**Hand-over after the customer visit: vertical gear hobbing machine for large ring gears**

The customer repairs mill and crane drives. Large wheels are now cut outside, with months of waiting. Three similar firms have asked too; plan for 12 machines a year.

**Work**
- Wheels up to 2,200 mm outside diameter and module 20, with helix angles up to 40° of either hand.
- The usual job is a spur ring: 105 teeth, module 20, 2,140 mm outside, 1,700 mm bore, 160 mm wide. One pass must fit an eight-hour shift. They also cut packets of these rings, up to 500 mm high.
- Work with its clamping weighs up to 12 t.
- Their tooling supplier reckons on 20 kN at a 280 mm hob, and wants 12 to 110 rpm.
- Tooth quality: ISO 1328 class 8.

**Must fit**
- Their clamping kit for 28 mm T-slots, DIN 650.
- Their hob arbors: metric taper 100, drawbar thread M36.

**Site**
- Bay 11 m by 5 m, with 4.7 m clear height. The crane lifts 12.5 t, also during erection.
- Supply 3 x 400 V, fused at 125 A. No compressed air.
- Cutting oil must stay in the machine, because the floor drains lead to a river.
- The maintenance crew are fitters. The nearest drive specialist is a day away.
- Electrical equipment to IEC 60204-1; nobody may reach the work or open gears while they turn.

**Money**
The customer has about 900,000 euro. We need a works cost below 600,000.

**Our means**
As usual in our trade: assembly, wiring, fabrication, grinding, gear cutting and light and heavy machining in house. Suppliers cover plastics, pressings, forgings, castings of all kinds, heat treatment, electronics and catalogue parts.

# The design

## What one cut asks of the machine

- **Hob torque:** 20 kN x 0.14 m = 2.8 kN m.
- **Table torque:** a 40° helix plus the hob's 5° lead angle means 45° of swivel. The table then sees 20 x sin 45° x 1.1 m = 15.6 kN m.
- **Time:** at 25 rpm and 3 mm a table turn, the feed is 3 x 25/105 = 0.71 mm/min. The ring's 160 mm plus 103 mm of approach takes 6.1 h.

## Where the weight stands and what travels

| Choice | Taken | Alternative | Why it loses |
|---|---|---|---|
| Depth feed | Column travels 1,070 mm | Table travels | It would move 12 t of work and about 6 t of table and fixture; column and head stay near 14.5 t (estimates) |
| Table bearing | Lined plain ring way | Roller slewing ring | At 2 rpm or less a plain way suffices, and saves a costly bought part |
| Bed | Three bolted castings | One, 6,850 x 3,070 mm | Beds, guards and cabinet come to an estimated 19 t, most of it in the beds; the hook takes 12.5 t |
| Main motor | Hangs inside the column | Stands on top | 3,405 + 1,010 mm, plus 370 for the pendant's boom, gives 4,785 mm; the bay has 4,700 |
| Hob-to-table link | Shafts and change gears | Separate table servo, linked electronically | Adds a large drive, encoder and control; fitters can't repair them, and the price suffers |

The ring way is 1,040 to 1,400 mm in diameter. With 12 t of work, an estimated 6.2 t of table and fixture, and the cut, it carries 199 kN on 0.63 m², or 0.32 N/mm². The cut's tilting moment brings the edge to 0.44, or to 0.46 with a full-helix cut at the top of a 500 mm packet. With only one spur ring on the table, the resultant lies 0.22 m off centre, inside the annulus's core of 0.27 m, so the way stays loaded all round; a full-helix cut takes it to the core's edge. Its oil groove is vented, so pump pressure can't lift the table.

## Keeping hob and table in step across three slides and a swivel

One motor drives both. A 160/355 belt turns a splined king shaft, from which mitre gears reach the hob through the swivel axis. A 21/84 pair is the last step there. Downward, the king shaft drives a differential, a splined bed shaft, change gears and a 160:1 index worm. For the usual ring:

4 x (70/105 x 60/105) / 160 = 1/105 table turn per hob turn.

The large reduction comes last on purpose. The bed shaft's spline has 0.15 mm of flank play, but at the ring's pitch circle that shrinks to 0.15/25 x 0.381/160 x 1,050 = 0.015 mm.

The motor gives 400 N m from 90 to 883 rpm, and its full 37 kW from there to 1,100. The hob therefore runs at 10 to 124 rpm without a speed gearbox, and receives 400 x 2.22 x 4 x 0.9 = 3.2 kN m up to 99 rpm. The drive takes 85 A and everything else 28 A. A 45 kW motor in place of 37 kW would bring the total to about 130 A, over the fuse.

The king shaft carries 888 N m. At its keyway, taken as a 44.5 mm round, that is 51 N/mm² in torsion. The pulleys are iron, so their keys are 100 mm long: a 45 mm key would press 327 N/mm² into the hub, against 118 now.

For helical work, change gears from the axial feed turn the differential. An idler reverses the hand.

## Holding a hob 400 mm from the spindle nose

Held by its taper alone, an 80 mm arbor would bend 20,000 x 355³ / (3 x 210,000 x 2.01 x 10⁶) = 0.7 mm beyond its collar. An outboard bearing is therefore part of every set-up. Bending is then 4.1 kN m, or 107 N/mm² with the keyway taken off the diameter. Fatigue at this keyway and at the king shaft's, there with the belt's pull, is still to be worked out before release. A tongue brings this bearing back to the spindle's axis after an arbor change.

Without compressed air, disc-spring pressers hold the hob slide in its vee, and the motor's brake is spring-set.

The radial and axial feeds each have a 4 kW servo, a 40:1 worm and a Tr80x10 screw: 2π x 400 N m x 0.28 / 0.01 m = 70 kN. A 2 t counterweight balances about half of carriage and head. The axial screw then carries the remaining 21 kN, against which the cut pushes the hob up.

## Cutting oil outside, lubricating oil inside

A labyrinth gutter under the table's rim keeps cutting oil from the index pit and leads it to a chute. A duct runs through the beds to the end bed, which is the tank. A cross wall in the column bed parts cutting oil from lubricating oil. Side trays drain through gutters in the bed's ledges. On the operator's side the index shaft's bore runs under the ledge, 815 to 905 mm from the bed's middle and up to 695 mm high. A gutter above it, with its floor at 670, would leak into the bed, whose sole has openings to the floor. Both gutters therefore lie further in, at 735 to 795 mm. The ledge beside them is sunk to 710, which leaves 15 mm of iron over the bore and, behind the side trays, a lip along the bed's edge.

## Materials and processes at 12 a year

| Pieces | Material | Process | What it asks of the shape |
|---|---|---|---|
| Beds, column, carriage, head, slide, table, fixture | Cast iron GJL-300 | Full-mould casting, relieved, milled or turned | Bed walls 25 mm, ribs 18; windows let sand out and lines through |
| Index wheel | Bronze CuSn12 | Centrifugally cast ring, turned, hobbed | A plain ring, bolted under the table |
| Index worm | 31CrMoV9 | Turned, nitrided, ground | Journals at both ends |
| Mitre and final gears | 16MnCr5 | Cut, case-hardened, ground seats | Mitre teeth are milled on five axes |
| King and bed shafts, feed screws | 42CrMo4 | Turned, milled or threaded, ground | Splines need a run-out neck |
| Change gears | C45 | Hobbed, hardened | One 50 mm hub length for all |
| Feed nuts, small bushes | Bronze CuSn12 | Turned from cored bar | Round bodies |
| Vertical way strips | 16MnCr5 | Milled, hardened, ground | Flat bars, bonded and screwed on |
| Cast doors | Aluminium A356 | Full-mould casting | Light enough to swing by hand |
| Sliding guards | Steel S235 | Laser-cut, folded, welded | Flat blanks, simple bends |

A foam pattern is used up with each casting, but 12 a year doesn't repay wooden patterns and core boxes for so many large shapes.

Motors, pumps, rolling bearings, seals, belt, ropes, energy chain, converters and safety controls are bought.

## Building from the table outward

1. Level the table bed with its index worm. Bolt on the other beds, each with eight M30 screws, then ream and dowel the joints.
2. Fit labyrinth, seal and centre bush. Lower the table while turning its wheel into mesh.
3. Fit the radial screw, column, keepers and gib, then differential, bed shaft and change gears.
4. Hang the carriage. Lower king shaft and axial screw from above.
5. Lay two bars across the column's ribs, to keep the counterweight off the gears below. Lower its four slabs over their rods onto the bars, and screw each to the one below with a long key. Add the drive deck. The motor slides 45 mm inward for the belt. Fit the ropes, lower the carriage until they carry the counterweight, and take out the bars. Add the hood.
6. Mount head, slide, spindle and outboard bearing.
7. Add cabinet, oil unit, controls, fixture and guards; then cut a test wheel.

## Check against the brief

| Target | Verdict |
|---|---|
| 2,200 mm wheels | Met for loading: withdrawn, the hob clears by 260 mm. In the cut, at the end of the hob shift, the gear case clears the rim by only 2 mm, which a casting's tolerance can use up. The shift's stop must end it 10 mm sooner, for about 8 mm |
| Module 20, 20 kN | Not yet sure for spur wheels up to 99 rpm: 3.2 kN m against 2.8, plus 199 x 0.1 x 0.61/105/0.5 = 0.23 for the table if the ring way's friction is 0.1. That friction must be measured before release. A full helix leaves only 2,160 x cos 40° / 20 = 82 teeth and adds 15.6/82/0.5 = 0.38 for the table at a worm efficiency of about 0.5. With the ring way's friction on top of 2.8 + 0.38 = 3.18, the full cut is missed: it must be lighter, or the motor must give more than 400 N m. The real load is to be tested. At 110 rpm 2.9 is left, with next to nothing for the table's drive: the full cut is missed there, and must be lighter. Does the buyer need the full 20 kN above 99 rpm? That would take a motor of 37 x 110/99 = 41 kW and 85 x 41/37 + 28 = 122 A, so close to the fuse that the motor's real current must be checked first |
| 40° helix | Missed: the change gears supplied don't cover it, see below. The swivel suffices for one ring at a time, 50° against 45°. On 2,200 mm wheels, with the gear case tilted down, the rim and the column's chip apron leave only part of the hob shift, and tall helical packets would meet the gear case |
| Usual ring within 8 h | Met by calculation: 6.1 h |
| 500 mm packets | Met for spur rings on the fixture plate, with longer studs and heels, which aren't in the model yet: the hob reaches 2,480 mm, and 2,323 is needed |
| 12 t on the table | Met by estimate: 0.46 N/mm² at the way's edge, below my limit of 0.5, which the liner's maker must confirm |
| 12 to 110 rpm | Met: 10 to 124 |
| Class 8 teeth | To be tested on the first wheel |
| T-slots, arbors | Met at slots, taper and drawbar; the length of their arbors and the fit in the outboard bearing are to be tested |
| Bay and height | Met: 9.6 x 3.6 m, about 3.9 m wide with the pendant swung out; 4.25 m high |
| 12.5 t lifts | To be weighed. The counterweight's 2.48 m guide rods enter at the column's top, 3.37 m up, and so need 5.85 m of height. Under 4.7 m, the column must arrive with rods, shafts, motor and carriage in place: an estimated 8.3 t plus the carriage. With the counterweight in it, that would be 10.3 t plus the carriage, close to the hook's limit. The counterweight is therefore made of four slabs of 0.5 t, 225 mm high, that are lowered over the rods after the lift. Until they are in, the motor waits inside the column below the lifting bar; it is then drawn up to the drive deck |
| 125 A, no air | Met by estimate: 113 A with all at full load; the motor's data sheet must confirm its 85 A |
| Cutting oil stays inside | Not yet shown: trays, gutters and duct lead it to the tank, and 710 - 695 = 15 mm of iron parts it from the index shaft's bore, but joints, tank covers and doors need a leak test at the pump's full 200 l/min |
| Fitters can maintain it | Met for the hob-to-table link, which is mechanical; the converters still need a specialist. A spare of each type, with its settings loaded, must still be added to the delivery for an electrician to swap, which adds to the works cost |
| IEC 60204-1, guarding | Missed as drawn: seven doors are interlocked on two channels, but while the brake works for 0.4 s, a hand at 1,600 mm/s gets 640 mm. The largest work turns 537 mm behind the front and rear doors and only about 460 mm behind the screen doors, and the gears are closer to theirs. The doors need locks that hold until standstill; conformity to be tested |
| Works cost | Not costed, which must be done against the 600,000 euro before release. Served by the mechanical link, plain ring way and foam patterns |

**Weak spots**
- Smaller hobs and helical cuts on the largest wheels lose some shift travel to the gear case.
- At full swivel the carriage must stay high, and the fixture limits the column's inward travel. These limits, the shift that is left and the height of helical packets must be worked out and set in the controller.
- The cut's upward force nearly equals the weight left on the axial screw, so the nut's play may show in heavy cuts. The counterweight must lose one slab, which leaves 26 kN against 20.
- The gears supplied suit 105 teeth. Other counts, and most helix angles, need further change gears. A set for the buyer's tooth counts and for helices up to 40° of either hand must be worked out and supplied, at extra cost.
- Chips are shovelled out by hand.

The model that follows has neither these further change gears, nor a larger motor, nor the door locks, and its shift stop and counterweight are still to be changed as said above. I hold back its release until the locks and these two changes are in, fatigue, the ring way's friction and the works cost are checked, and the buyer's answer has settled the main motor's size; the change gears can be settled before delivery.

design.py (build123d, millimetres) builds the pieces and their assembly, and ends with product, the parts list, where each made piece names the folder of its shop programs. Its other words: bodies: what moves as one, the first standing still; joins: how the copies of a body hold; joints: a tree, each at 0 in the pose drawn; stops: copies that meet at the end of a range; couples: gears, screws, belts and cables; springs: their two ends; cables: drawn only; order: each copy with the way it comes from, and how far; show: about six seconds of the product at work; stands: false if it is held, hung or bolted down; mounted: what a wall, door or bench holds; yearly: how many are made in a year; spec: the ratings, loads, sizes and flows of such a product; drives: what moves each axis; tools: tool points with their payload; harnesses: wires and cables with their ends, holds and runs, cut to length; fills: oil, gas, sand, potting or vacuum in a vessel, not drawn; tolerances: datums, sizes and fits that matter, by piece. Part 1 of 12:

FILE: design.py
"""Vertical gear hobbing machine for work to 2,500 mm, with a travelling column and a mechanical generating train.

The table's axis is the Z axis; the column stands toward -X. The file has five parts: sizes, features,
pieces, the layout (every copy with its place, body, screws and step of assembly), and the product.
"""
from collections import defaultdict
from contextlib import contextmanager
from functools import cache
from itertools import count, pairwise
from math import acos, asin, atan2, cos, degrees, dist, hypot, pi, radians, sin, sqrt, tan

from build123d import *


ADD, CUT = Mode.ADD, Mode.SUBTRACT
PX, PY, PZ, NX, NY, NZ = (1, 0, 0), (0, 1, 0), (0, 0, 1), (-1, 0, 0), (0, -1, 0), (0, 0, -1)
WAYS = {"X": PX, "Y": PY, "Z": PZ}
HERE = Location()
SLIP, PLAY, LARGE_PLAY = 0.02, 0.05, 0.2
TIGHT, FIRM = 0.03, 0.04  # bearing seats: what a shaft has over its size, and a housing under it
BUSH_PLAY, SLEEVE_PLAY = 0.12, 0.16  # a pressed bush closes by 0.05 of this, the outboard bush by 0.07
MILLED_PLAY, SPOT_FACE = 0.15, 1  # the room beside a milled face that doesn't locate; the depth of a screw's seat in a cast skin
DOWEL_SIZES = {"Bed dowel": (20, 70), "Case dowel": (12, 70)}
BEND = 1.5  # inside radius of folded sheet, in thicknesses

# Beds
WALL, RIB, SOLE = 25, 18, 35
BED_FOOT, BED_DECK, DECK, SILL_TOP = 130, 730, 880, 950
BED_REAR, BED_JOINT, BAY_NOSE, BAY_REAR, BAY_FRONT, BED_END = -4350, -1000, -490, -290, 1390, 2500
BED_HALF, BAY_HALF, END_HALF = 940, 1535, 1280
WAY_TOP, WAY_THICK, WAY_IN, WAY_OUT = 850, 70, 430, 760
CHANNEL_FLOOR, CHANNEL_LEDGE = 380, 835
CROSS_WALL = (-2030, -1990)
FRONT_CHANNEL_COVER, REAR_CHANNEL_COVER, CHIP_PAN_DEEP = (CROSS_WALL[1] + 23, BED_JOINT - 43), (BED_REAR, -3580), 160
LEDGE_GUTTER, LEDGE_DRAIN = ((-2115, BED_JOINT - 40), (735, 795), 670), ((-1370, -1290), 35)  # x, y and floor; x and height
JOINT_SCREWS, JOINT_POCKET_Y, JOINT_POCKET_Z = ((230, 450), (360, 740)), 875, (225, 585)  # y and z in the channel, and in the side walls' pockets
WEIR_TOP, GUTTER_FLOOR = 330, 15
GIB, GIB_SLOPE, GIB_SPACER, GIB_HEAD, GIB_SCREW, KEEPER = 10, 1 / 100, 12, 20, (58, -35), 35
CORE_WINDOW = (700, 380, 200)  # y, z and diameter of the windows in the ribs, which the oil lines pass
DOWELS, JOINT_WALL = {BED_JOINT: (330, 600), BAY_FRONT: (860, 500)}, 40
DUCT_HALF, DUCT_Z, CHUTE_X = 100, (400, 505), (930, 1180)  # the coolant's way from under the hob, the table's bore and the deck to the tank
MOUNTS = [*((x, BED_HALF) for x in (-3980, -3130, -2280, -1430, -800)), *((x, BAY_HALF) for x in (-220, 480, 1020, 1230)),
          *((x, END_HALF) for x in (1480, 1700, 2080, 2300))]
LIFTING_BARS = (-3500, -1990)
TABLE_BED_EYES, END_BED_EYES = ([(x, s * y) for x, y in places for s in (-1, 1)] for places in (((-700, 760), (1250, 1150)), ((1620, 421), (2260, 421))))
UPPER_BAND, LOWER_BAND = ((BAY_NOSE, 1365), (684, 876)), ((BAY_NOSE, 1365), (490, 678))
BAY_COVERS = {"Long bay cover": [((240, 970), (200, 420))], "Short bay cover": [((-260, 30), (150, 340)), ((1060, 1350), (150, 340))],
              "Port cover": [((-250, -140), (385, 455)), ((1240, 1350), (385, 455))]}
TANK_COVER, TANK_RIM = ((1430, 2450), (150, 555)), 70
GASKET, GASKET_SET = 6, 4  # the foam under the tank covers, free and squeezed
COOLANT_PUMP, BYPASS_STEM = (1900, 950), (-62, -430)
WORM_PIT, WORM_HATCH = ((-415, 415), (-1200, -700)), ((-445, 445), (-1230, -770))

# Table, fixture and work
TABLE_D, TABLE_BORE, TABLE_TOP = 1800, 700, 940
RING_WAY, RING_WAY_Z, LINER = (520, 700), 757, 3
JOURNAL_D, JOURNAL_Z, JOURNAL_BUSH_D, JOURNAL_PLAY, JOURNAL_SEAL = 820, (560, 740), 860, 0.06, 20
OIL_GROOVE, OIL_GROOVE_DEEP, RELIEF_GROOVES, RELIEF_SIZE = (605, 619), 6, 8, (10, 3)
LABYRINTH_SEAT, GUTTER_R, KERB, WELL_R = (880, 770), TABLE_D / 2 + 5, (TABLE_D / 2 + 10, 7), TABLE_D / 2 + 15  # the kerb: radius, and height over the deck
T_SLOTS, FIXTURE_RIBS = 16, 16
TABLE_SLOT, SWIVEL_SLOT = (28, 47, 20, 52), (22, 38, 17, 40)  # T-slots 28 and 22, DIN 650
FIXTURE_FOOT, FIXTURE_TOP, FIXTURE_BOLT_R = 1000, 1620, 805
PLATE_HIGH, RISER_HIGH, BLANK_HIGH, POST_HIGH, STORED_HIGH = 100, 165, 160, 200, 165
BLANK_D, BLANK_BORE, STORED_D, STORED_BORE = 2140, 1700, 2060, 1740

# Column, in its own frame: x = 0 is the face of its ways
COLUMN_X, COLUMN_HALF, COLUMN_TOP = -1830, 490, 3370
FOOT_BACK, FOOT_HALF, FOOT_TOP, COLUMN_FLOOR, TOP_BACK = -2220, 840, 940, 890, -1340
RECESS_HALF, RECESS_FLOOR, GROOVE_Y = 265, 900, 425
STRIP = 25  # thickness of the hardened way strips
HOOD_FRONT, HOOD_TOP = 170, 3880
DECK_TOP = COLUMN_TOP + 35
COLUMN_HATCH = ((-1500, -850), (1080, 1580))
BLOWER_AT = (-2000, -320, 1780)
CASE_FACE, CASE_BACK, CASE_STEP, CASE_FRONT, CASE_Z = -800, -1510, -510, -150, (1010, 1600, 2250)
GEAR_DOOR_Z, GEAR_DOOR_HIGH = 1340, 485
RADIAL_RANGE, AXIAL_RANGE, SWIVEL_RANGE, SHIFT_RANGE = (-270, 800), (-500, 350), (-50, 50), (-80, 140)

# Carriage, about the swivel axis on the face of the ways; head and slide, about the middle of the hob
HOB_X, HOB_Z = -1230, 2130
CARRIAGE_HALF, CARRIAGE_Z, CARRIAGE_FACE, SWIVEL_FACE = 620, (-610, 800), 80, 160
SWIVEL_SLOT_R, SWIVEL_PILOT_D, SWIVEL_BOLTS, T_NUT_TONGUE = 560, 900, (35, 0, -35, -215, -180, -145), 29
VERNIER_STEPS = 12  # on 11 degrees: it reads to 5 minutes
HEAD_BACK, HEAD_FRONT, HEAD_HALF, HEAD_HIGH, FLANGE_THICK = COLUMN_X + SWIVEL_FACE - HOB_X, -40, 570, 345, 80
FLANGE_R, PILOT_BORE, HEAD_BOSS_D, SLIDE_BACK, TROUGH, SLIDE_HIGH, HOB_ROOM_D, KEEPER_LIP = 610, 840, 170, -220, 100, 270, 370, (240, 281)
GEAR_CASE = (720, 845, 895)
SPINDLE_NOSE, TAPER_D, TAPER_LONG = 400, 100, 232  # metric taper 100, 1:20
SPINDLE_TAIL, NOSE_FACE, CASE_R, PINION_BOSS_D, OIL_EYE, TAIL_CAP = 530, SPINDLE_NOSE + 14, 295, 150, (60, -200), (230, 32)
SEALS = {"Shaft seal": (70, 100, 10), "Nose seal": (200, 230, 15), "Pinion seal": (60, 80, 8), "Worm shaft seal": (30, 72, 10),
         "Table seal": (JOURNAL_D, JOURNAL_BUSH_D, JOURNAL_SEAL)}  # DIN 3760: shaft, seat and width
CAST_STOCK = 4  # what a casting has on the ways and pilots that are machined
HOB_MODULE, HOB_D, HOB_LONG, HOB_GASHES = 20, 280, 320, 10
ARBOR_COLLAR, SPACER_LONG, SLEEVE_LONG, SLEEVE_D = 45, 195, 130, 125
SPINDLE_BORE, BULL_KEY_Z, DRIVE_FLATS, ARBOR_FLAT_LONG, SHIFT_KEY_Z, SHIFT_TICKS = 40, 402, 100, 24, -45, (35, 52, (38, 58))  # the ticks: number, radius and span
ARBOR_SEAT = ARBOR_COLLAR + 2 * SPACER_LONG + HOB_LONG + SLEEVE_LONG
OUTBOARD, OUTBOARD_FOOT, OUTBOARD_FLAT = (-530, -350), 55, 105
OUTBOARD_GUIDE, GREASE_AT, GREASE_BOSS = (194, 8), 70, (35, 130)  # the guide: half width and depth; the boss: x and z
TAIL_SPACER = (446, 450)
NOZZLE_AT, NOZZLE_X, NOZZLE_D, NOZZLE_Z, NOZZLE_BLOCK = (HEAD_FRONT + 45, 0, 270), 30, 35, (-85, -20), 30  # all of it stays behind the root circle of the work
PRESSER_Y, PRESSER_Z, KEEPER_THICK = 340, 259, 45
THRUST_BEARING, THRUST_WEB, SHIFT_COLLAR, TROUGH_END = (30, 47, 8), 20, 36, HEAD_HALF - 18
HEAD_NIPPLES = [(-335, 60, 525), (-90, 125, HEAD_HIGH), (-90, 125, -HEAD_HIGH)]  # over the mitres, and to each way
SHIFT_WALL, SHIFT_NUT_Y, SHIFT_LUG, STOP_SEAT = -450, -295, (330, 370), SLIDE_BACK - 56
SHIFT_STOPS = [(y + at, s) for y, at, s in zip(SHIFT_LUG, SHIFT_RANGE, (-1, 1))]  # where each stop's face lies, and toward which side the stop

# Gear train
PRESSURE_ANGLE, BACKLASH = 20, 0.06  # what each tooth is thinned by, in modules
INDEX_ANGLE, INDEX_BACKLASH = 19.5, 0.005  # the index worm has the flank that the hob leaves on its wheel
SPLINES, SPLINE_ROOT, SPLINE_D, SPLINE_W = 8, 46, 54, 9
SPLINE_FLANK_PLAY, SPLINE_CLEARANCE = 0.15, 0.5  # the splines centre on their flanks, and clear at root and tip
SPLINE_SHAFT_D = SPLINE_D - SPLINE_CLEARANCE
KEYS = {30: (8, 7, 4, 32), 50: (14, 9, 5.5, 45), 60: (14, 9, 5.5, 200), 80: (18, 11, 7, 200), 130: (32, 18, 11, 80)}  # width, height, depth in the shaft, length
BLOCK_AXIS, BLOCK_LONG, BLOCK_HALF, BLOCK_TOP, BLOCK_STEP = 102, 70, 85, 70, 8
BLOCK_LEDGE, THRUST_FOOT, TENON = 10, 90, (-25, -5, 6)  # the tenon: from, to, height
SLEEVE_STEPS = ((145, 8), (130, BLOCK_LONG))  # the seat of the bearing sleeve: diameter and depth
STUB, HUB = 86, 50  # a shaft's keyed end starts STUB behind its collar, and takes a hub of length HUB
MITRE, DIFFERENTIAL_MITRE = (7, 24, 36, 100), (6, 20, 24, 72)  # module, teeth, face, apex to back
FINAL_MODULE, PINION_TEETH, BULL_TEETH = 6, 21, 84
PINION_SPLINE, PINION_FACE, BULL_FACE = (-GEAR_CASE[1] - 5, -200), (-92, -18), (0, 70)
PINION_X = -FINAL_MODULE * (PINION_TEETH + BULL_TEETH) / 2
KING_X, KING_TOP = -130, 3290
RECESS_BACK, SPINE = KING_X - BLOCK_AXIS, KING_X + BLOCK_AXIS
MOTOR_X, MOTOR_PULLEY, KING_PULLEY, PULLEY_Z, BELT_RIBS = -540, 160, 355, 3421, 6
PULLEY_HUB, PULLEY_KEY = 110, 100
DIFFERENTIAL_X, DIFFERENTIAL_Z, CAGE_TEETH, CAGE_HALF = -700, 1036, 60, 97
CHANGE_MODULE, TRANSFER_TEETH, TRANSFER_X = 4, 90, -1120
BED_SHAFT = (-216, WAY_TOP - BLOCK_AXIS)
CHANGE_GEARS = (70, 105, 60, 105)  # a / b x c / d = 40 / work teeth, here 105
HELIX_GEARS = (30, 105, 60, 70)  # a / b x c / d = 9.549 sin(helix) / module, here 14.9 degrees at module 10
CHANGE_GAP, CHANGE_FACE, QUADRANT_THICK, BELT_TAKE_UP, BELT_SLACK = 10, (5, HUB - 5), 30, 25, 45
IDLER_TEETH, HELIX_IDLER_ANGLE, INDEX_IDLER_ANGLE, IDLER_PARKED = 30, 258, 254.5, (-1370, 1260)  # the idler's seats, seen from the first gear of each train
WALL_BUSH_D = 66
CHANGE_X, CHANGE_PLANE = BED_REAR - CHANGE_GAP, CHANGE_GAP + STUB  # the first pair of change gears starts CHANGE_PLANE from its wall
INDEX_MODULE, INDEX_TEETH, INDEX_WORM_D, INDEX_FACE, WORM_SPAN = 10, 160, 120, 100, 245
INDEX_SHAFT = (-(INDEX_MODULE * INDEX_TEETH + INDEX_WORM_D) / 2, 650)
WHEEL_BORE = 1450
INDEX_TIP = CHANGE_X + WORM_SPAN + STUB + HUB  # from the index shaft's collar to the middle of its coupling
FEED_MODULE, FEED_TEETH, FEED_WORM_D, FEED_LUG, CAGE_LUG = 4, 40, 56, 95, 135
FEED_CENTRES, CAGE_CENTRES = ((FEED_MODULE * z + FEED_WORM_D) / 2 for z in (FEED_TEETH, CAGE_TEETH))
SCREW_D, SCREW_LEAD, SHIFT_D, SHIFT_LEAD = 80, 10, 40, 7
FEED_THRUST, CUTTING_FORCE = 70000, 23000  # newtons
RADIAL_X, RADIAL_Z, RADIAL_LONG, RADIAL_NUT_X = -3700, 580, 1480, -1280
BRACKET_FOOT, BRACKET_TENON, FLOOR_BEAM, BEAM_TOP = (-180, 95), (-20, 10, 8), (-1480, -1180), 950  # the tenon: from, to, height
AXIAL_Y, AXIAL_Z, AXIAL_NUT_Z = 172, (1511, 3200), 380
AXIAL_LONG = AXIAL_Z[1] - AXIAL_Z[0]
RADIAL_WORM = (RADIAL_X - STUB - HUB / 2, RADIAL_Z - FEED_CENTRES)
AXIAL_WORM = (KING_X - FEED_CENTRES, AXIAL_Z[0] - STUB - HUB / 2)
CAGE_WORM = (DIFFERENTIAL_X, DIFFERENTIAL_Z + CAGE_CENTRES)
HELIX_SEAT = AXIAL_Y + COLUMN_HALF + CHANGE_PLANE  # from the axial worm to the first helix gear
CAGE_SEAT = COLUMN_HALF + CHANGE_PLANE + HUB  # from the differential's worm to the last helix gear
WORM_SHAFTS = {  # span, keyways and bearing lug, from the middle of the worm toward the operator's side
    "Radial worm shaft": ((-FEED_LUG - 32, BED_HALF + 60), (0, BED_HALF + 35), FEED_LUG),
    "Axial worm shaft": ((AXIAL_Y - COLUMN_HALF - 60, HELIX_SEAT + HUB - 1), (0, AXIAL_Y - COLUMN_HALF - 35, HELIX_SEAT + HUB / 2), FEED_LUG),
    "Differential worm shaft": ((-CAGE_LUG - 32, CAGE_SEAT + HUB - 1), (0, COLUMN_HALF + 30, CAGE_SEAT + HUB / 2), CAGE_LUG),
}
FEED_FACE, FEED_WORM_HALF, INDEX_WORM_HALF, WORM_PIN_Z = 36, 35, 100, 49
SWIVEL_MODULE, SWIVEL_TEETH, SWIVEL_PINION_TEETH, SWIVEL_PINION_ANGLE, SWIVEL_MOTOR_X = 6, 100, 16, 113, 50
SWIVEL_POCKET, SWIVEL_SHOULDER = 80, 37
SWIVEL_PINION_R = SWIVEL_MODULE * (SWIVEL_TEETH + SWIVEL_PINION_TEETH) / 2
ROPE_X, ROPE_Y, ROPE_D, SHEAVE_R, SHEAVE_Z = (40, -990), 125, 12, 130, 3710
ROPE_STUD = (20, 35)
SHEAVE_X = (ROPE_X[0] - SHEAVE_R, ROPE_X[1] + SHEAVE_R)
WEIGHT_Z, GUIDE_ROD_Y, CHEEK_Y = (1750, 2650), 300, 225
WEIGHT_SLABS = 4
SLAB_HIGH = (WEIGHT_Z[1] - WEIGHT_Z[0]) / WEIGHT_SLABS

# Service housing beside the column bed, and the change gear box behind it
SERVICE_FRONT, SERVICE_STEP, SERVICE_FACE, SERVICE_Z = -2380, -3500, -1420, (330, 920, 1090)
OIL_TANK_REAR = -3030
OIL_LID, OIL_VALVE = ((OIL_TANK_REAR + 25, SERVICE_FRONT - 25), (SERVICE_FACE + 25, -BED_HALF - 25)), (-1240, 785)
VALVE_BOX = (SERVICE_FRONT - 14, SERVICE_FRONT + 80), (-1375, -1040), (705, 890)
OIL_PUMP = (sum(OIL_LID[0]) / 2, sum(OIL_LID[1]) / 2, SERVICE_Z[0] + 6)
GRILLE = ((-3360, -2970), (360, 850))
CHANGE_BOX = ((-4590, BED_REAR), (-1130, -20), (340, 925))
DOOR_GAP, HINGE_D = 14, 22  # from a cast door's hinge axis to its edge and to the wall
CASE_WALL, KNUCKLE, LUG, LOCK_GRIP, TONGUE = 14, 30, 15, 30, (26, 18, 4)  # the tongue: reach, width and thickness
CAST_DOORS = {  # the hinge axis in the frame of the housing, width, height
    "Service door": (Location((-2690, SERVICE_FACE - DOOR_GAP, 600), (0, 180, 0)), 230, 500),
    "Change gear door": (Pos(CHANGE_BOX[0][0] - DOOR_GAP, CHANGE_BOX[1][0] + 15, 632) * Rot(0, 0, -90) * Rot(0, 180, 0), 1075, 570),
    "Store door": (Location((-1484, CASE_FACE - DOOR_GAP, GEAR_DOOR_Z)), 684, GEAR_DOOR_HIGH),
    "Helix gear door": (Location((-748, CASE_FACE - DOOR_GAP, GEAR_DOOR_Z)), 560, GEAR_DOOR_HIGH),
}

# Oil lines, limit switches and scale
PORTS = {10: (1, 12), 14: (1.5, 16), 20: (1.5, 24), 42: (2, 30)}  # ISO 9974 ports: pitch and depth
NIPPLES = {10: (14, 3, 20), 14: (19, 6, 20), 20: (27, 6, 80), 42: (50, 32, 20)}  # for each port: across flats, bore and height
ELBOWS = {10: (100, 0, 40), 14: (100, 0, 100), 20: (100, 0, 130), 42: (70, 0, 35)}  # the mouth of the standpipe
PUMP_OUTLET, MANIFOLD_HIGH, MANIFOLD_Y, GALLERY_Z, SWITCH_PORT, TABLE_PORT, COLUMN_PORT = (125, 42), 60, (-150, 125), 18, -80, -125, 105
VALVE_STEM = 60
DRAIN_D, DRAIN_PORT, DRAIN_FLATS, DRAIN_HOLE = 35, 42, 50, 70  # the oil runs back by its weight: from the worm's pit to the bed's channel, and from there to the tank
UNION_SOCKET, ELBOW_SOCKET, OVERFLOW_LONG = (15, 45), (25, 55), BED_JOINT - CROSS_WALL[0] + 30
PIT_OVERFLOW, CHANNEL_DRAIN, TANK_INLET_Y = (-115, 610), (-2480, CHANNEL_FLOOR + 22), -1035
TABLE_LINE, COLUMN_LINE, CHANNEL_LINE = (-2470, 560), (-3090, 495), (-3050, 515)  # x and z where the supply hoses pass the walls, above the oil
OIL_LEVEL, LEVEL_GAUGE, LEVEL_PORT_X, LEVEL_STEM = 450, (-1270, 410), -2580, (-34, -30)  # the bed's rear channel holds the oil; the tank beside it is the pump's flooded sump
CHANNEL_LITRES = round((CROSS_WALL[0] - BED_REAR - 40) * 2 * (WAY_IN - 25) * (OIL_LEVEL - CHANNEL_FLOOR) / 1e6)
RING_WAY_PORT, WORM_JET, PIT_UNDER = (393, -469, 480), (0, WORM_PIT[1][0] - WALL, 730), 505
CLAMP_AXIS, CLAMP_STUD, LOOP_Y, LOOP_FIXED_X, LOOP_MOVING, LOOP_RISER_X = 25, 8, 100, -2900, (-1300, 740), -1385
DISTRIBUTOR_X, DISTRIBUTOR_Y, DISTRIBUTOR_HIGH, INLET_PORT, NUT_PORT, WORM_PORT, WAY_PORT_Y, DRIP_Z = -1590, (-30, 140), 55, 110, 42, 70, 450, 1260
FLOOR_PORTS = [(FOOT_BACK / 2, -WAY_PORT_Y, COLUMN_FLOOR), (FOOT_BACK / 2, WAY_PORT_Y, COLUMN_FLOOR), (RADIAL_NUT_X - 60, 0, BEAM_TOP)]
AXIAL_DRIP, BELL_WINDOW = (RECESS_BACK, AXIAL_Y, AXIAL_Z[0] - BLOCK_LONG + 10), (24, 48)  # the window: diameter, and height on the bell
OIL_WELL, OIL_WELL_D, FILLER_Y = (34, 680), 40, -560  # the carriage's own oil, behind its sight glass
SWITCH_TRACKS, DOG_SIZE, SWITCH_GAP, OVERRUN = (18, 52), (60, 20, 20), 2, 10
RADIAL_SWITCH_X, AXIAL_SWITCH_Z = -1500, 2200

# Cables and their ways
PHASES, LINES = [("U", "brown"), ("V", "black"), ("W", "grey")], [("L1", "brown"), ("L2", "black"), ("L3", "grey")]
EARTH, SUPPLY = ("PE", "green-yellow", 0), [("+24V", "brown", 2), ("0V", "blue", 2)]
MOTOR_AMPS = {"radial": 9, "axial": 9, "swivel": 0.7, "shift": 0.8, "blower": 1.4, "oil pump": 3.4, "coolant pump": 3.4}
WINDINGS = {motor: [(f"{motor} {phase}", colour, amps) for phase, colour in PHASES] + [(f"{motor} brake +", "red", 1), (f"{motor} brake -", "blue", 1)] * (motor in ("radial", "axial"))
            for motor, amps in MOTOR_AMPS.items()}
ENCODERS = {motor: [f"{motor} encoder +", f"{motor} encoder -"] for motor in ("radial", "axial")}
CASE_GUARDS = ("helix gear door", "store door")
BED_GUARDS = ("change gear door", "front door", "front screen door", "rear door", "rear screen door")
SENSORS = {"oil pressure": ["oil pressure"], "scale": ["scale A", "scale B"], **{f"{axis} limits": [f"{axis} low", f"{axis} high"] for axis in ("radial", "axial")},
           **{door: [f"{door} 1", f"{door} 2"] for door in (*BED_GUARDS, *CASE_GUARDS)}}
CASE_GUARD_NETS, SWIVEL_LIMITS = [net for door in CASE_GUARDS for net in SENSORS[door]], ["swivel low", "swivel high"]
STOP_LOOP, BUS, SHIFT_LIMITS = {place: [f"stop 1 {place}", f"stop 2 {place}"] for place in ("out", "link", "in")}, ["bus A", "bus B"], ["shift low", "shift high"]
PENDANT_NETS = {"Signal lamp": ["ready lamp", "oil lamp", "fault lamp"], "Selector switch": ["rapid"], "Yellow button": ["inch hob"], "Red button": ["halt"],
                "Black button": ["jog out", "jog in", "jog down", "jog up", "jog left", "jog right"]}
COLUMN_NETS = {"Controller": [*BUS, *SENSORS["radial limits"], *SENSORS["axial limits"], *SHIFT_LIMITS, *SWIVEL_LIMITS, *sum(PENDANT_NETS.values(), [])],
               "Safety controller": [*STOP_LOOP["out"], *STOP_LOOP["in"], *CASE_GUARD_NETS], "Main converter": ["hob load", "hob speed"]}


def signals(*nets):
    return [(net, "black", 0.1) for net in nets]


CABLES = {  # kind, diameter, and cores (net, colour, amps)
    "main": [("3x70 chain cable 600 V", 29.4, [("main A1", "brown", 95), ("main A2", "black", 95), EARTH]),
             ("8x1.5 screened chain cable 600 V", 10.5, [("main field +", "red", 4), ("main field -", "blue", 4), ("main tacho +", "white", 0.1), ("main tacho -", "grey", 0.1),
                                                         ("main brake +", "orange", 1), ("main brake -", "violet", 1), ("main fan 1", "brown", 1), ("main fan 2", "black", 1)])],
    **{motor: [("8x1.5 screened servo chain cable 600 V", 12, [*WINDINGS[motor], EARTH, *signals(*ENCODERS[motor])])] for motor in ("radial", "axial")},
    **{motor: [("4x1.5 chain cable 600 V", 8, [*WINDINGS[motor], EARTH])] for motor in ("blower", "oil pump", "coolant pump")},
    **{motor: [("7x0.75 chain cable 600 V", 8, [*WINDINGS[motor], EARTH, SUPPLY[0], *signals(*limits)])] for motor, limits in (("shift", SHIFT_LIMITS), ("swivel", SWIVEL_LIMITS))},
    "small motors": [("12x1.5 chain cable 600 V", 13, [*WINDINGS["swivel"], *WINDINGS["shift"], *WINDINGS["blower"], EARTH])],
    "control": [("36x0.5 screened chain cable", 15, [*SUPPLY, *signals(*sum(COLUMN_NETS.values(), []))])],
    "panel": [("14x0.75 screened cable", 11, [*SUPPLY, *signals(*BUS, *STOP_LOOP["out"], *STOP_LOOP["link"], *CASE_GUARD_NETS, *COLUMN_NETS["Main converter"])])],
    "pendant": [("18x1 flex cable", 18, [*SUPPLY, *signals(*sum(PENDANT_NETS.values(), []), *STOP_LOOP["link"], *STOP_LOOP["in"])])],
    "readout": [("2x0.75 cable", 8, SUPPLY)],
    **{sensor: [("4x0.34 screened cable", 5.5, [*((net, colour, 0.2) for net, colour, _ in SUPPLY), *signals(*nets)])] for sensor, nets in SENSORS.items()},
}
SWIVEL_LEAD_D, FEED_CABLE_D, CONTROL_CABLE_D, BED_BUNDLE_D, FRONT_BUNDLE_D, MAIN_BUNDLE_D, FEEDER_D, COOLANT_HOSE = 8, 12, 15, 28, 22, 38, 43, (38, 32)
TABLE_HOSE, COLUMN_HOSE, COOLANT_PORT = (14, 8), (12, 6), 42  # the two that carry the oil pump's full pressure are braided, for 175 bar
CONDUIT_D = 14
GLANDS = {12: 5.5, 16: SWIVEL_LEAD_D, 20: 11, 25: CONTROL_CABLE_D, 40: BED_BUNDLE_D, 50: MAIN_BUNDLE_D, 63: FEEDER_D}  # thread: what it grips
COOLANT_WAY, COOLANT_PORT_Y, BED_HOSE_HOLE, BED_CABLE_HOLE, BAY_HOLE = (40, 750), 200, (-4100, 390), (780, 230), (1380, 640)
BED_EARTH = (BED_REAR, 690, 260)
DOORS_MEET, DOOR_SENSORS = -285, {"door": (25, 1637, 1025), "screen door": (-25, 1522, 1045)}  # under the leaves' lower edges
SENSOR_GAP, SENSOR_LONG, SENSOR_BRACKET = 3, 40, (45, (1420, 1480, 1660), 1005)
COLUMN_BOX, COLUMN_BOX_SIZE, BOX_INLETS = (-1750, 1350), (400, 300, 150), {"main": -100, "small motors": -10, "axial": 45, "control": 105}
BOX_SOCKETS = {"main": (-80, 70), "swivel": (20, 70), "axial": (130, 70), "blower": (-175, 25), "shift": (-175, 110), "pendant": (-150, 70)}  # on top: along the box, and from the wall
MOTOR_HATCH, MOTOR_SOCKET = ((MOTOR_X - 190, MOTOR_X + 190), (2510, 2880)), (0, 230, -700)
MAIN_GLAND, SWIVEL_GLAND, GLAND_THREAD = (MOTOR_X, 2380), (-400, 2250), 15
LEAD_Y, LEAD_FIXED_Z, FEED_SOCKET = -245, 2050, (125, 0, 225)
CHAIN_X, CHAIN_Y, CHAIN_R, CHAIN_T, CHAIN_SIZE, CHAIN_LONG = -2050, 1055, 260, 6, (170, 56), 1650  # its length runs from tie to tie
CHAIN_END, CHAIN_PLATE, CHAIN_EAR, CHAIN_TONGUE, DUCT_T = (30, 90), 4, 14, 7, 4
CHAIN_FIXED_X, CHAIN_FLOOR = COLUMN_X + CHAIN_X + sum(RADIAL_RANGE) / 2, FOOT_TOP - CHAIN_PLATE - CHAIN_SIZE[1] - 2 * CHAIN_R
CHAIN_LANES = {"coolant": -50, "feeder": 0, "control": 50}
FEEDER_X, FEEDER_Y, DUCT_LANE, DUCT_FLOOR, DUCT_CLAMP_X, MAINS_Y = -5800, 800, 80, 8, BED_REAR - 280, -20

# Guards
GUARD_Y, GUARD_X, GUARD_Z = 1700, (1410, 2430), (1020, 2600)
PANEL_T, WING_T = 3, 4
TRACK, RAIL = (40, 70, 4), (31.4, 61.4)
TRACK_Z, TRACK_STOP = 2530, 1710
LEAF_WIDE, LONG_RAIL, NEAR_DOOR_X, SHORT_TAIL = 1020, 2070, 1020, 20
MIDDLE_SHUT = TRACK_STOP - GUARD_X[1] + SHORT_TAIL
BEAM_X, BEAM_Z, POST_X = (1370, 2570), 2620, 2240
SCREEN_Y, SCREEN_X, SCREEN_Z = 1545, (-1920, -1510), (1030, 2620)
SCREEN_DOOR_WIDE, SCREEN_RAIL, SCREEN_DOOR_EDGE, SCREEN_TRAVEL = 820, 1380, -1090, 800
TRAY_X, TRAY_Z, TRAY_T = (-1620, BAY_NOSE - 2), 850, 6
SCREEN_TRACK_Z, SCREEN_BASE, GUTTER_X = SCREEN_Z[1] - TRACK[1] / 2, (-2300, -1250), (BAY_FRONT + 2, 2590)
STRUT_PLATE, STRUT_LONG, STRUT_ANGLE = ((-2220, -1950), (545, 710)), 760, 45
GUARD_TRACK_SLOT, SCREEN_TRACK_SLOT = (TRACK_STOP - 6.5 - GUARD_X[0], LEAF_WIDE), (0, SCREEN_DOOR_EDGE - SCREEN_RAIL + 30 + SCREEN_TRAVEL + 6.5 - SCREEN_X[0])
SILL_RUN, CASTOR, CASTOR_BACK = (BAY_HALF - 13, SILL_TOP - 5), (75, 100), {"door": 200, "screen door": 80}  # y and z of the wheels' way; wheel and height; behind the leading edge
HOOK, HOOK_PROUD, DOOR_FITTING_T = (76, 20, 26), 6, 8  # length, and the finger's width and reach
TRACK_SLITS, RAIL_WALL, SILL_ANGLE, POST_CHANNEL = (8, 15), 8, (80, 8), (100, 50, 7)
LOOP_HANDLE = [(0, -70, 0), (0, -70, 45), (-170, -70, 45), (-170, 70, 45), (0, 70, 45), (0, 70, 0)], 12, 20  # corners, rod and bend radius
DOOR_PULL = [(0, -90, 0), (0, -90, 45), (0, 90, 45), (0, 90, 0)], 12, 20
END_FRAME_HALF, END_FRAME_Z, END_TUBE, CURTAIN_HALF = 1335, (1285, 1905), 50, 1090
END_POST_Y = 820

# Boom, pendant, control panel, cabinet, gauges and arbor rack
BOOM_X, BOOM_Z, BOOM_LONG, BOOM_ANGLE, BOOM_SWING = -40, 3990, 1950, 215, 85
BOOM_STOP_R, BOOM_STOP_D = 42, 16
BOOM_HIGH, BOOM_TIP, BOOM_OUTLET, BOOM_WINDOW = 190, 95, 1880, ((230, 400), (85, 135))
PENDANT_CABLE_D, PENDANT_SLACK = 18, ((120, 600), (70, 1650))  # the slack: how far outward of the boom's tip, how far below it
PENDANT_AT, PENDANT_SIZE = (-3540, -1230, 1510), (200, 130, 480)
READOUT_X, READOUT_Z = -1950, 1390
PANEL_AT, PANEL_SIZE, PANEL_SEAMS = (-1000, CASE_FACE, 1790), (880, 330), (-448, -208, -10, 270, 448)
PANEL_DEVICES = {
    "Signal lamp": [*((-394, v) for v in (137, 116, 94, 73)), (-258, 116), (-258, 94), *((u, 44 - 21.5 * k) for u in (-394, -326, -258) for k in range(8)), (-326, -128),
                    (-110, 126), (-172, 110), (-172, 75), *((u, 110 - 42 * k) for u in (28, 116) for k in range(5)), (198, 126)],
    "Toggle switch": [*((72, 110 - 42 * k) for k in range(5)), *((u, v) for u in (170, 228) for v in (-16, -58))],
    "Selector switch": [(-110, 70), (-110, -32), (198, 70)],
    "Black button": [(u, -116) for u in (-167, -53, 320, 390)],
    "Red button": [(-110, -116), (100, -116)],
    "Yellow button": [(43, -116), (157, -116)],
    "Stop button": [(214, -116)],
    "Trimmer": [(282, -4), (282, -32)],
    "Shift counter": [(-326, 105)],
    "Load meter": [(358, 110)],
    "Speed display": [(358, -20)],
}
# The small lamps and toggles of two plates are soldered to boards; the other devices hang on looms
BOARDS, BOARD_T, ON_BOARD = {"Lamp board": ((-412, -240), (-145, 150)), "Cycle board": ((10, 250), (-88, 145))}, 1.6, ("Signal lamp", "Toggle switch")
RAILS = [net for net, *_ in SUPPLY]
PANEL_NETS = {  # device: the name and nets of each that hangs on a loom, plate by plate
    "Signal lamp": [("hand lamp", "+24V", "hand lamp"), ("climb lamp", "+24V", "climb lamp"), ("shift lamp", "+24V", "shift lamp")],
    "Selector switch": [("mode", "0V", "mode 1", "mode 2", "mode 4"), ("coolant", "0V", "coolant"), ("cycle", "0V", "cycle 1", "cycle 2", "cycle 4")],
    "Black button": [(net, "0V", net) for net in ("shift left", "shift right", "slower", "faster")],
    "Red button": [(net, "0V", net) for net in ("oil off", "cycle stop")],
    "Yellow button": [("oil on", "0V", "oil on", "+24V", "oil on lamp"), ("start", "0V", "start", "+24V", "start lamp")],
    "Stop button": [("stop", *STOP_LOOP["out"], *STOP_LOOP["link"])],
    "Trimmer": [("load trimmer", "hob load", "load reading"), ("speed trimmer", "hob speed", "speed reading")],
    "Shift counter": [("counter", *RAILS, "count", "count reached")],
    "Load meter": [("load meter", "0V", "load reading")],
    "Speed display": [("speed display", *RAILS, "speed reading")],
}
DEVICE_NETS = {name: nets for devices in PANEL_NETS.values() for name, *nets in devices}
LOOMS = {"Setting loom": ("coolant", "shift right", "oil off", "shift left", "mode", "hand lamp", "shift lamp", "climb lamp"), "Cycle loom": ("oil on", "cycle stop", "start", "cycle", "slower", "faster")}
SOCKETS = {"bus": [*RAILS, *BUS], "link": [*RAILS, "data", "clock", "latch", "count reached"], "counter": DEVICE_NETS["counter"],
           **{loom: [*RAILS, *(net for name in names for net in DEVICE_NETS[name] if net not in RAILS)] for loom, names in LOOMS.items()}}
PENDANT_DEVICES = {"Signal lamp": [(-50, 200), (0, 200), (50, 200)], "Selector switch": [(0, 125)],
                   "Black button": [(u, v) for u in (-45, 45) for v in (45, -10, -65)], "Yellow button": [(-45, -120)], "Red button": [(45, -120)], "Stop button": [(0, -185)]}
CUTOUTS = {"Signal lamp": 8, "Toggle switch": 8.2, "Trimmer": 8.2, "Shift counter": (44, 58), "Load meter": (116, 52), "Speed display": (92, 45)}
DIAL_TICKS = (8, 26, 7)  # number, radius and length
COOLANT_TICKS = (PANEL_DEVICES["Selector switch"][1], (0, 60, 120, 180), (28, 36))  # the selector without a dial: its place, and the ticks' angles and radii
KNOB_TURNS = dict(zip(PANEL_DEVICES["Selector switch"], (0, -30, -90)))
DEVICE_DEPTHS = {"Signal lamp": 25, "Toggle switch": 25, "Trimmer": 20, "Selector switch": 60, "Shift counter": 80, "Load meter": 70, "Speed display": 90}
BUTTON_D, BUTTON_HOLE, BUTTON_DEPTH = 22, 22.5, 50  # IEC 60947-5-1 control devices
CABINET_AT, CABINET_SIZE, PLINTH, CABINET_FLOOR = (-5400, 460, 0), (700, 1200, 2080), 200, 6  # the plinth gives the feeders room to bend
MAIN_SWITCH, CABINET_LOCK = (-540, 1880), 540
MAINS_TIES, BRIDGE_HIGH, MAINS_D = (800, 1200, 1600), 50, 23  # the mains wires are tied up the side wall
CABINET_UNITS = {  # size, and places on the mounting plate
    "Isolator": ((140, 140, 160), [(-380, 740)]), "Main breaker": ((105, 160, 110), [(-380, 480)]), "Main contactor": ((120, 160, 150), [(-380, 210)]),
    "Line choke": ((240, 200, 160), [(-380, -80)]), "Main converter": ((270, 390, 280), [(-380, -485)]),
    "Feed converter": ((130, 300, 220), [(-50, 680), (150, 680)]), "Control supply": ((100, 130, 130), [(350, 595)]), "Earth bar": ((30, 200, 40), [(-190, -620)]),
}
RAIL_UNITS = {  # what it is, size, grams, its rail and its places on it
    "Circuit breaker": ("circuit breaker 3-pole 400 V C20", (54, 90, 75), 400, 0, (-150, -50)),
    "Drive contactor": ("contactor 400 V 38 A with mirror contacts, coil 24 V", (45, 90, 95), 600, 0, (50, 100)),
    "Motor starter": ("reversing motor starter 400 V, 0.3 to 4 A, with short-circuit and overload trip, coils 24 V", (45, 130, 130), 900, 0, (200, 250, 300, 350, 400)),
    "Safety controller": ("safety controller 24 V 3 W for stop buttons and door sensors", (90, 100, 110), 300, 1, (-150,)),
    "Controller": ("programmable controller 24 V 10 W, 24 inputs, 16 outputs, RS-485", (140, 100, 90), 600, 1, (0,)),
    "Control terminals": ("row of 50 two-tier terminals 1.5 mm2 with end clamps", (170, 70, 65), 500, 1, (200,)),
    "Power terminals": ("row of 30 terminals 500 V 4 mm2 with end clamps", (190, 60, 60), 450, 1, (400,)),
}
RAIL_SPAN, RAIL_V, TOP_HAT = (-215, 515), (200, -190), (35, 27, 7.5)  # IEC 60715 rail TH35
TRUNKING, TRUNKING_U, TRUNKING_V, TRUNKING_SLOT, TERMINAL_HIGH = (80, 80), (-175, 475), (400, 5), (30, 50), 45
FAN_SIZE, FAN_AT, VENT_AT, CABINET_POST = 223, (-350, 420), (-350, 1800), 68
PANEL_TERMINALS, PANEL_GLAND = ((190, 70, 60), (-1100, 1800)), (-1400, 1480)
NUMBER_PLATE = ((-1070, -875), (2092, 2136))
GAUGES, BYPASS_VALVE = ((-1150, 745), (-1150, 610)), (-960, 600)
PIPE_Y, PIPE_Z, PIPE_D, PIPE_WALL, GAUGE_PLATE = -1302, (790, 720, 620), 16, 2, 40
RACK_X, RACK_Y, RACK_POSTS, RACK_TOP = 2720, (-680, -300, 40), (-620, 130), 880

IRON, STEEL, SHEET, SHAFT, ALLOY = "cast iron GJL-300", "mild steel S235", "steel DC01", "steel C45", "alloy steel 42CrMo4"
GEAR, BRONZE, LIGHT = "case-hardening steel 16MnCr5", "bronze CuSn12", "aluminium A356"
OCHRE, PALE, OLIVE, SLATE, CREAM = "#c6933f paint", "#b4b8ad paint", "#6f7462 paint", "#566072 paint", "#f1e2cc paint"
BRIGHT, DARK, RUSTY, BLACK = "steel", "blackened steel", "#93704f paint", "black plastic"


# ---------------------------------------------------------------- features
# Each adds to, or cuts from, the part that is being built. Across X the two
# coordinates are (y, z), across Y (x, z), across Z (x, y).

def across(axis, at):
    return {"X": Plane.YZ.offset(at), "Y": Plane.XZ.offset(-at), "Z": Plane.XY.offset(at)}[axis]


def outline(points):
    """A face through corners (u, v) or (u, v, radius)."""
    turn = sum(a[0] * b[1] - b[0] * a[1] for a, b in zip(points, [*points[1:], points[0]]))
    with BuildSketch(mode=Mode.PRIVATE) as sketch:
        Polygon(*[p[:2] for p in points[::1 if turn > 0 else -1]], align=None)
        for u, v, radius in (p for p in points if len(p) == 3 and p[2]):
            fillet(sketch.vertices().sort_by_distance((u, v, 0))[0], radius)
    return sketch.face()


def prism(axis, section, span, mode=ADD):
    face = outline(section) if isinstance(section, list) else section
    extrude(across(axis, min(span)) * face, abs(span[1] - span[0]), dir=WAYS[axis], mode=mode)


def oblong(us, vs, r=0):
    return [(us[0], vs[0], r), (us[1], vs[0], r), (us[1], vs[1], r), (us[0], vs[1], r)]


def block(xs, ys, zs, mode=ADD):
    prism("Z", oblong(xs, ys), zs, mode)


def oblongs(axis, places, spans, r=0, mode=CUT):
    """Windows or pads: each of the places (us, vs) over each of the spans, which are of one length."""
    faces = [across(axis, min(span)) * outline(oblong(us, vs, r)) for us, vs in places for span in spans]
    extrude(faces, abs(spans[0][1] - spans[0][0]), dir=WAYS[axis], mode=mode)


def pockets(axis, us, vs, span, r=0):
    """A grid of cored rooms or windows."""
    oblongs(axis, [(u, v) for u in us for v in vs], [span], r)


def rounds(axis, centres, d, span, mode=ADD):
    faces = [across(axis, min(span)) * Pos(*c) * Face(Wire.make_circle(d / 2)) for c in centres]
    extrude(faces, abs(span[1] - span[0]), dir=WAYS[axis], mode=mode)


def disc(d, span, mode=ADD, axis="Z", at=(0, 0)):
    rounds(axis, [at], d, span, mode)


def turned(profile, mode=ADD):
    """Revolves corners (radius, z) about Z."""
    revolve(Plane.XZ * outline(profile), Axis.Z, mode=mode)


def broken(profile, edge):
    """The same corners, counterclockwise, with a chamfer on each outer one that has room for it."""
    corners, points = [], [Vector(*p) for p in profile]
    for before, p, after in zip([points[-1], *points], points, [*points[1:], points[0]]):
        a, b = before - p, after - p
        size = min(edge, round(0.4 * min(a.length, b.length), 1))
        corners += [p + a.normalized() * size, p + b.normalized() * size] if p.X and size > 0.2 and b.cross(a).Z > 0 else [p]
    return [(p.X, p.Y) for p in corners]


def stepped(start, *steps, bore=0, edge=0):
    """A shaft or bush along Z from start, through steps (diameter, z at which it ends), with lead-ins of the size edge."""
    profile, z = [(bore / 2, start)], start
    for d, end in steps:
        profile += [(d / 2, z), (d / 2, end)]
        z = end
    turned(broken(profile + [(bore / 2, z)], edge))


def folded(axis, line, t, span):
    """Sheet of thickness t, bent along its middle line."""
    points, sides = [Vector(*p) for p in line], ([], [])
    for k, p in enumerate(points):
        a = (p - points[k - 1] if k else points[1] - p).normalized()
        b = (points[k + 1] - p).normalized() if k + 1 < len(points) else a
        mitre = Vector(0, 0, 1).cross(a + b) * (t / 2 / (1 + a.dot(b)))
        bend = a.cross(b).Z
        for side, s in zip(sides, (1, -1)):
            q = p + mitre * s
            side.append((q.X, q.Y, 0 if abs(bend) < 1e-6 else BEND * t if bend * s > 0 else (BEND + 1) * t))
    prism(axis, sides[0] + sides[1][::-1], span)


def bent(points, d, radius, wall=0):
    """Rod or tube through points, with one bend radius."""
    with BuildLine(mode=Mode.PRIVATE) as path:
        FilletPolyline(*points, radius=radius)
    start = Plane(points[0], z_dir=Vector(points[1]) - Vector(points[0]))
    section = Face(Wire.make_circle(d / 2), [Wire.make_circle(d / 2 - wall)] if wall else [])
    sweep(start * section, path.wire())


def pm(half, middle=0):
    return middle - half, middle + half


def both(span):
    return [span, (-span[1], -span[0])]


def spread(a, b, n):
    return [a + (b - a) * k / (n - 1) for k in range(n)]


def bays(a, b, n, rib):
    """n equal rooms between a and b, with ribs between them."""
    step = (b - a + rib) / n
    return [(a + k * step, a + (k + 1) * step - rib) for k in range(n)]


def polar(r, angle):
    return r * cos(radians(angle)), r * sin(radians(angle))


def swung(points, angle):
    """Corners, turned about the origin of their plane."""
    return [(*polar(hypot(y, z), angle + degrees(atan2(z, y))), *radius) for y, z, *radius in points]


def circle_of(r, n, start=0):
    return [polar(r, start + 360 * k / n) for k in range(n)]


def grid(xs, ys, zs):
    return [(x, y, z) for x in xs for y in ys for z in zs]


def aim(at, way, toward=None):
    """The place of a piece whose Z points along way, and whose X along toward."""
    return Location(Plane(at, x_dir=toward or (PY if abs(way[0]) > 0.5 else PX), z_dir=way))


def tidy(vector):
    return tuple(round(v, 5) + 0.0 for v in vector)


def spot(frame, point=(0, 0, 0)):
    return tidy((frame * Pos(*point)).position)


def along(frame, way=PZ):
    return tidy((frame * Pos(*way)).position - frame.position)


def up(frame, z, turn=0):
    return frame * Pos(0, 0, z) * Rot(0, 0, turn)


def keyway_outline(d, z, length=None):
    width, length = KEYS[d][0], length or KEYS[d][3]
    return oblong(pm(width / 2), pm(length / 2, z), width / 2 - 0.01)


def shaft_keyway(d, z, length=None):
    """DIN 6885 keyway toward +X, round z."""
    prism("X", keyway_outline(d, z, length), (d / 2 - KEYS[d][2], d / 2 + 1), CUT)


def hub_keyway(d):
    """The width of a hub's keyway, DIN 6885, and how far its roof lies from the axis."""
    width, height, depth, _ = KEYS[d]
    return width + SLIP, d / 2 - depth + height + 0.3


def keyed_bore(d, span):
    width, roof = hub_keyway(d)
    disc(d, span, CUT)
    block((0, roof), pm(width / 2), span, CUT)


def spline_section(shaft=False, over=0.0):
    """ISO 14 straight-sided spline; the play comes off the shaft."""
    play, clearance = (SPLINE_FLANK_PLAY, SPLINE_CLEARANCE) if shaft else (0, 0)
    with BuildSketch(mode=Mode.PRIVATE) as sketch:
        with PolarLocations(SPLINE_ROOT / 2, SPLINES):
            Rectangle(SPLINE_D / 3, SPLINE_W - play)
        Circle((SPLINE_ROOT - clearance) / 2)
        Circle((SPLINE_D - clearance) / 2 + over, mode=Mode.INTERSECT)
    return sketch.face()


def flank(module, teeth, backlash, over=0.0, start=0.0, pressure_angle=PRESSURE_ANGLE):
    """(radius, half the tooth's angle) along an involute, from root to tip."""
    pitch, alpha = module * teeth / 2, radians(pressure_angle)
    base, root, tip = pitch * cos(alpha), pitch - 1.25 * module + start, pitch + module + over
    half = (pi * module / 2 - backlash) / (2 * pitch) + tan(alpha) - alpha
    rolled = [(r, acos(min(base / r, 1))) for r in spread(root, tip, 6)]
    return [(r, degrees(half - tan(a) + a)) for r, a in rolled]


def gear_section(module, teeth, phase=0.0, root_r=None, backlash=BACKLASH, pressure_angle=PRESSURE_ANGLE):
    """A toothed disc with a tooth at the angle phase. Coarse teeth show the fillet that the hob leaves at their roots."""
    root, fillet_r, step, edges = module * (teeth / 2 - 1.25), root_r or module * (0.16 + 5.4 / teeth), 360 / teeth, []
    lean = acos(min(1, module * teeth / 2 * cos(radians(pressure_angle)) / root))
    sweep_angle = pi / 2 - lean if fillet_r > 1.5 else 0
    side = flank(module, teeth, backlash * module, start=fillet_r * (1 - cos(sweep_angle)), pressure_angle=pressure_angle)
    foot = [(root + fillet_r * (1 - cos(a)), side[0][1] + degrees(fillet_r * (sin(sweep_angle) - sin(a)) / root)) for a in spread(0, sweep_angle, 3)]
    for middle in (phase + step * k for k in range(teeth)):
        for s in (-1, 1):
            edges.append(Edge.make_spline([Vector(polar(r, middle + s * a)) for r, a in side]))
            if sweep_angle:
                edges.append(Edge.make_three_point_arc(*(polar(r, middle + s * a) for r, a in foot)))
        for r, angles in ((side[-1][0], pm(side[-1][1], middle)), (root, (middle + foot[0][1], middle + step - foot[0][1]))):
            edges.append(Edge.make_three_point_arc(*(polar(r, a) for a in spread(*angles, 3))))
    return Face(Wire(edges))


def wheel_teeth(module, teeth, width, worm_d, **form):
    """A worm wheel's rim about z = 0, its teeth slanted by the lead angle of a right-hand, single-start worm.
    It is hobbed across its face and run in on its worm, in place of a throat from a hob that is fed in radially
    """
    twist = degrees(width / 2 * (module / worm_d) / (module * teeth / 2))
    loft([Pos(0, 0, s * width / 2) * gear_section(module, teeth, s * twist, **form) for s in (-1, 1)], ruled=True)


def worm_blank(module, pitch_d, half):
    """(radius, z) round a worm's body, whose ends are coned so that the thread runs out blunt."""
    root, tip = pitch_d / 2 - 1.5 * module, pitch_d / 2 + module
    return [(0, -half), (root, -half), (tip, 2.5 * module - half), (tip, half - 2.5 * module), (root, half), (0, half)]


def worm_thread(module, pitch_d, turns, addendum=1.0, backlash=BACKLASH, pressure_angle=PRESSURE_ANGLE):
    """Cuts a right-hand thread over so many turns each way from z = 0, where its gap faces +X."""
    lead, slope = pi * module, tan(radians(pressure_angle))
    half = lead / 4 + backlash * module / 2
    depths = (-1.25 * module, (addendum + 0.1) * module)
    gap = [(pitch_d / 2 + h, s * (half + h * slope)) for s, hs in ((-1, depths), (1, depths[::-1])) for h in hs]
    groove = Solid.sweep(Plane.XZ * outline(gap), Wire([Edge.make_helix(lead, lead, pitch_d / 2)]), is_frenet=True)
    for k in range(-turns, turns):
        add(Pos(0, 0, k * lead) * groove, mode=CUT, clean=False)

def mitre_teeth(module, teeth, face, back):
    """A straight mitre gear with its apex at the origin and its back at z = back. The teeth stand a quarter pitch off X, so that two like gears mesh."""
    cone, virtual = module * teeth / sqrt(2), teeth * sqrt(2)
    toe = 1 - face / cone
    on_cone = lambda h, f: ((cone + h) * f / sqrt(2), (cone - h) * f / sqrt(2))
    heel, front = on_cone(-2 * module, 1), on_cone(-2 * module, toe)
    turned([(0, front[1]), front, on_cone(module, toe), on_cone(module, 1), heel, (heel[0], back), (0, back)])
    side = [polar(r, 180 / virtual - a) for r, a in flank(module, virtual, BACKLASH * module, over=1)]
    sections = []
    for f in (toe - 0.05, 1.05):
        left, right = ([Vector(on_cone(u - cone, f)[0], s * v * f, on_cone(u - cone, f)[1]) for u, v in side] for s in (1, -1))
        sections.append(Wire([Edge.make_spline(left), Edge.make_line(left[-1], right[-1]), Edge.make_spline(right[::-1]), Edge.make_line(right[0], left[0])]))
    gap = Solid.make_loft(sections, ruled=True)
    add([Rot(0, 0, 360 * (k + 0.75) / teeth) * gap for k in range(teeth)], mode=CUT)


def meshing(angle, teeth, other_teeth, toward):
    """The angle of a gear that meshes with one at angle, and lies in the direction toward from it."""
    return toward + 180 + (180 - (angle - toward) * teeth) / other_teeth


def bearing_seats(piece, at):
    """Seats for a pair of tapered roller bearings 32014, back to back, from z = 0 of the place at."""
    hole(piece, "bore", spot(at), along(at), 100, BLOCK_LONG)
    for z, way in ((0, PZ), (BLOCK_LONG, NZ)):
        hole(piece, "bore", spot(up(at, z)), along(at, way), 110 - FIRM, 25)


def worm_shaft_seats(piece, centre, middle, lug, half):
    """Seats for two ball bearings 6206 along Y, in lugs each side of a worm, bored from y = half and -half. The way to them is wider than the bearings."""
    x, z = centre
    for s in (-1, 1):
        if half > s * middle + lug + 30:
            hole(piece, "bore", (x, s * half, z), (0, -s, 0), WALL_BUSH_D, half - s * middle - lug - 30)
        hole(piece, "bore", (x, middle + s * (lug + 30), z), (0, -s, 0), 62 - FIRM, 20)
        hole(piece, "bore", (x, middle + s * (lug + 10), z), (0, -s, 0), 54, 10)


def journal_from(z):
    """The steps after a collar at z: the seat of a bearing pair, a relief, and the thread M70x2 of the lock nut."""
    return (70 + TIGHT, z + BLOCK_LONG - 6), (66.5, z + BLOCK_LONG - 1), (70, z + STUB)


def idler_seat(shaft, teeth, angle):
    """Where the idler meshes with a gear of so many teeth on the shaft."""
    return tuple(a + b for a, b in zip(shaft, polar(CHANGE_MODULE * (teeth + IDLER_TEETH) / 2, angle)))


def journal_to(z):
    """The same steps before a collar at z."""
    return (70, z - BLOCK_LONG + 1), (66.5, z - BLOCK_LONG + 6), (70 + TIGHT, z)


def driven_shaft(start, *steps, collar=0, extra=0, hub=HUB, key_long=None):
    """A shaft whose steps lead to a collar; a journal and a keyed end follow."""
    seat = collar + STUB + extra
    stepped(start, *steps, *journal_from(collar), *([(60, seat)] if extra else []), (50 - SLIP, seat + hub - 1), edge=1)
    shaft_keyway(50, seat + hub / 2, key_long)


def splines(span):
    prism("Z", Face(Wire.make_circle(SPLINE_D / 2 + 2), [spline_section(shaft=True, over=1).outer_wire()]), span, CUT)


def splined_hub(piece, start):
    """From z = 0: a gear's own journal, with the thread of its lock nut, a set screw and a splined bore."""
    stepped(-6, (80, 0), *journal_from(0), (66, STUB + 17), edge=1)
    prism("Z", spline_section(), (start, STUB + 17), CUT)
    hole(piece, "tap", (33, 0, STUB + 8), NX, 6, 7)
    holes(piece)


def gib_outline(long):
    return [(0, PLAY), (long, PLAY), (long, GIB), (0, GIB + GIB_SLOPE * long)]
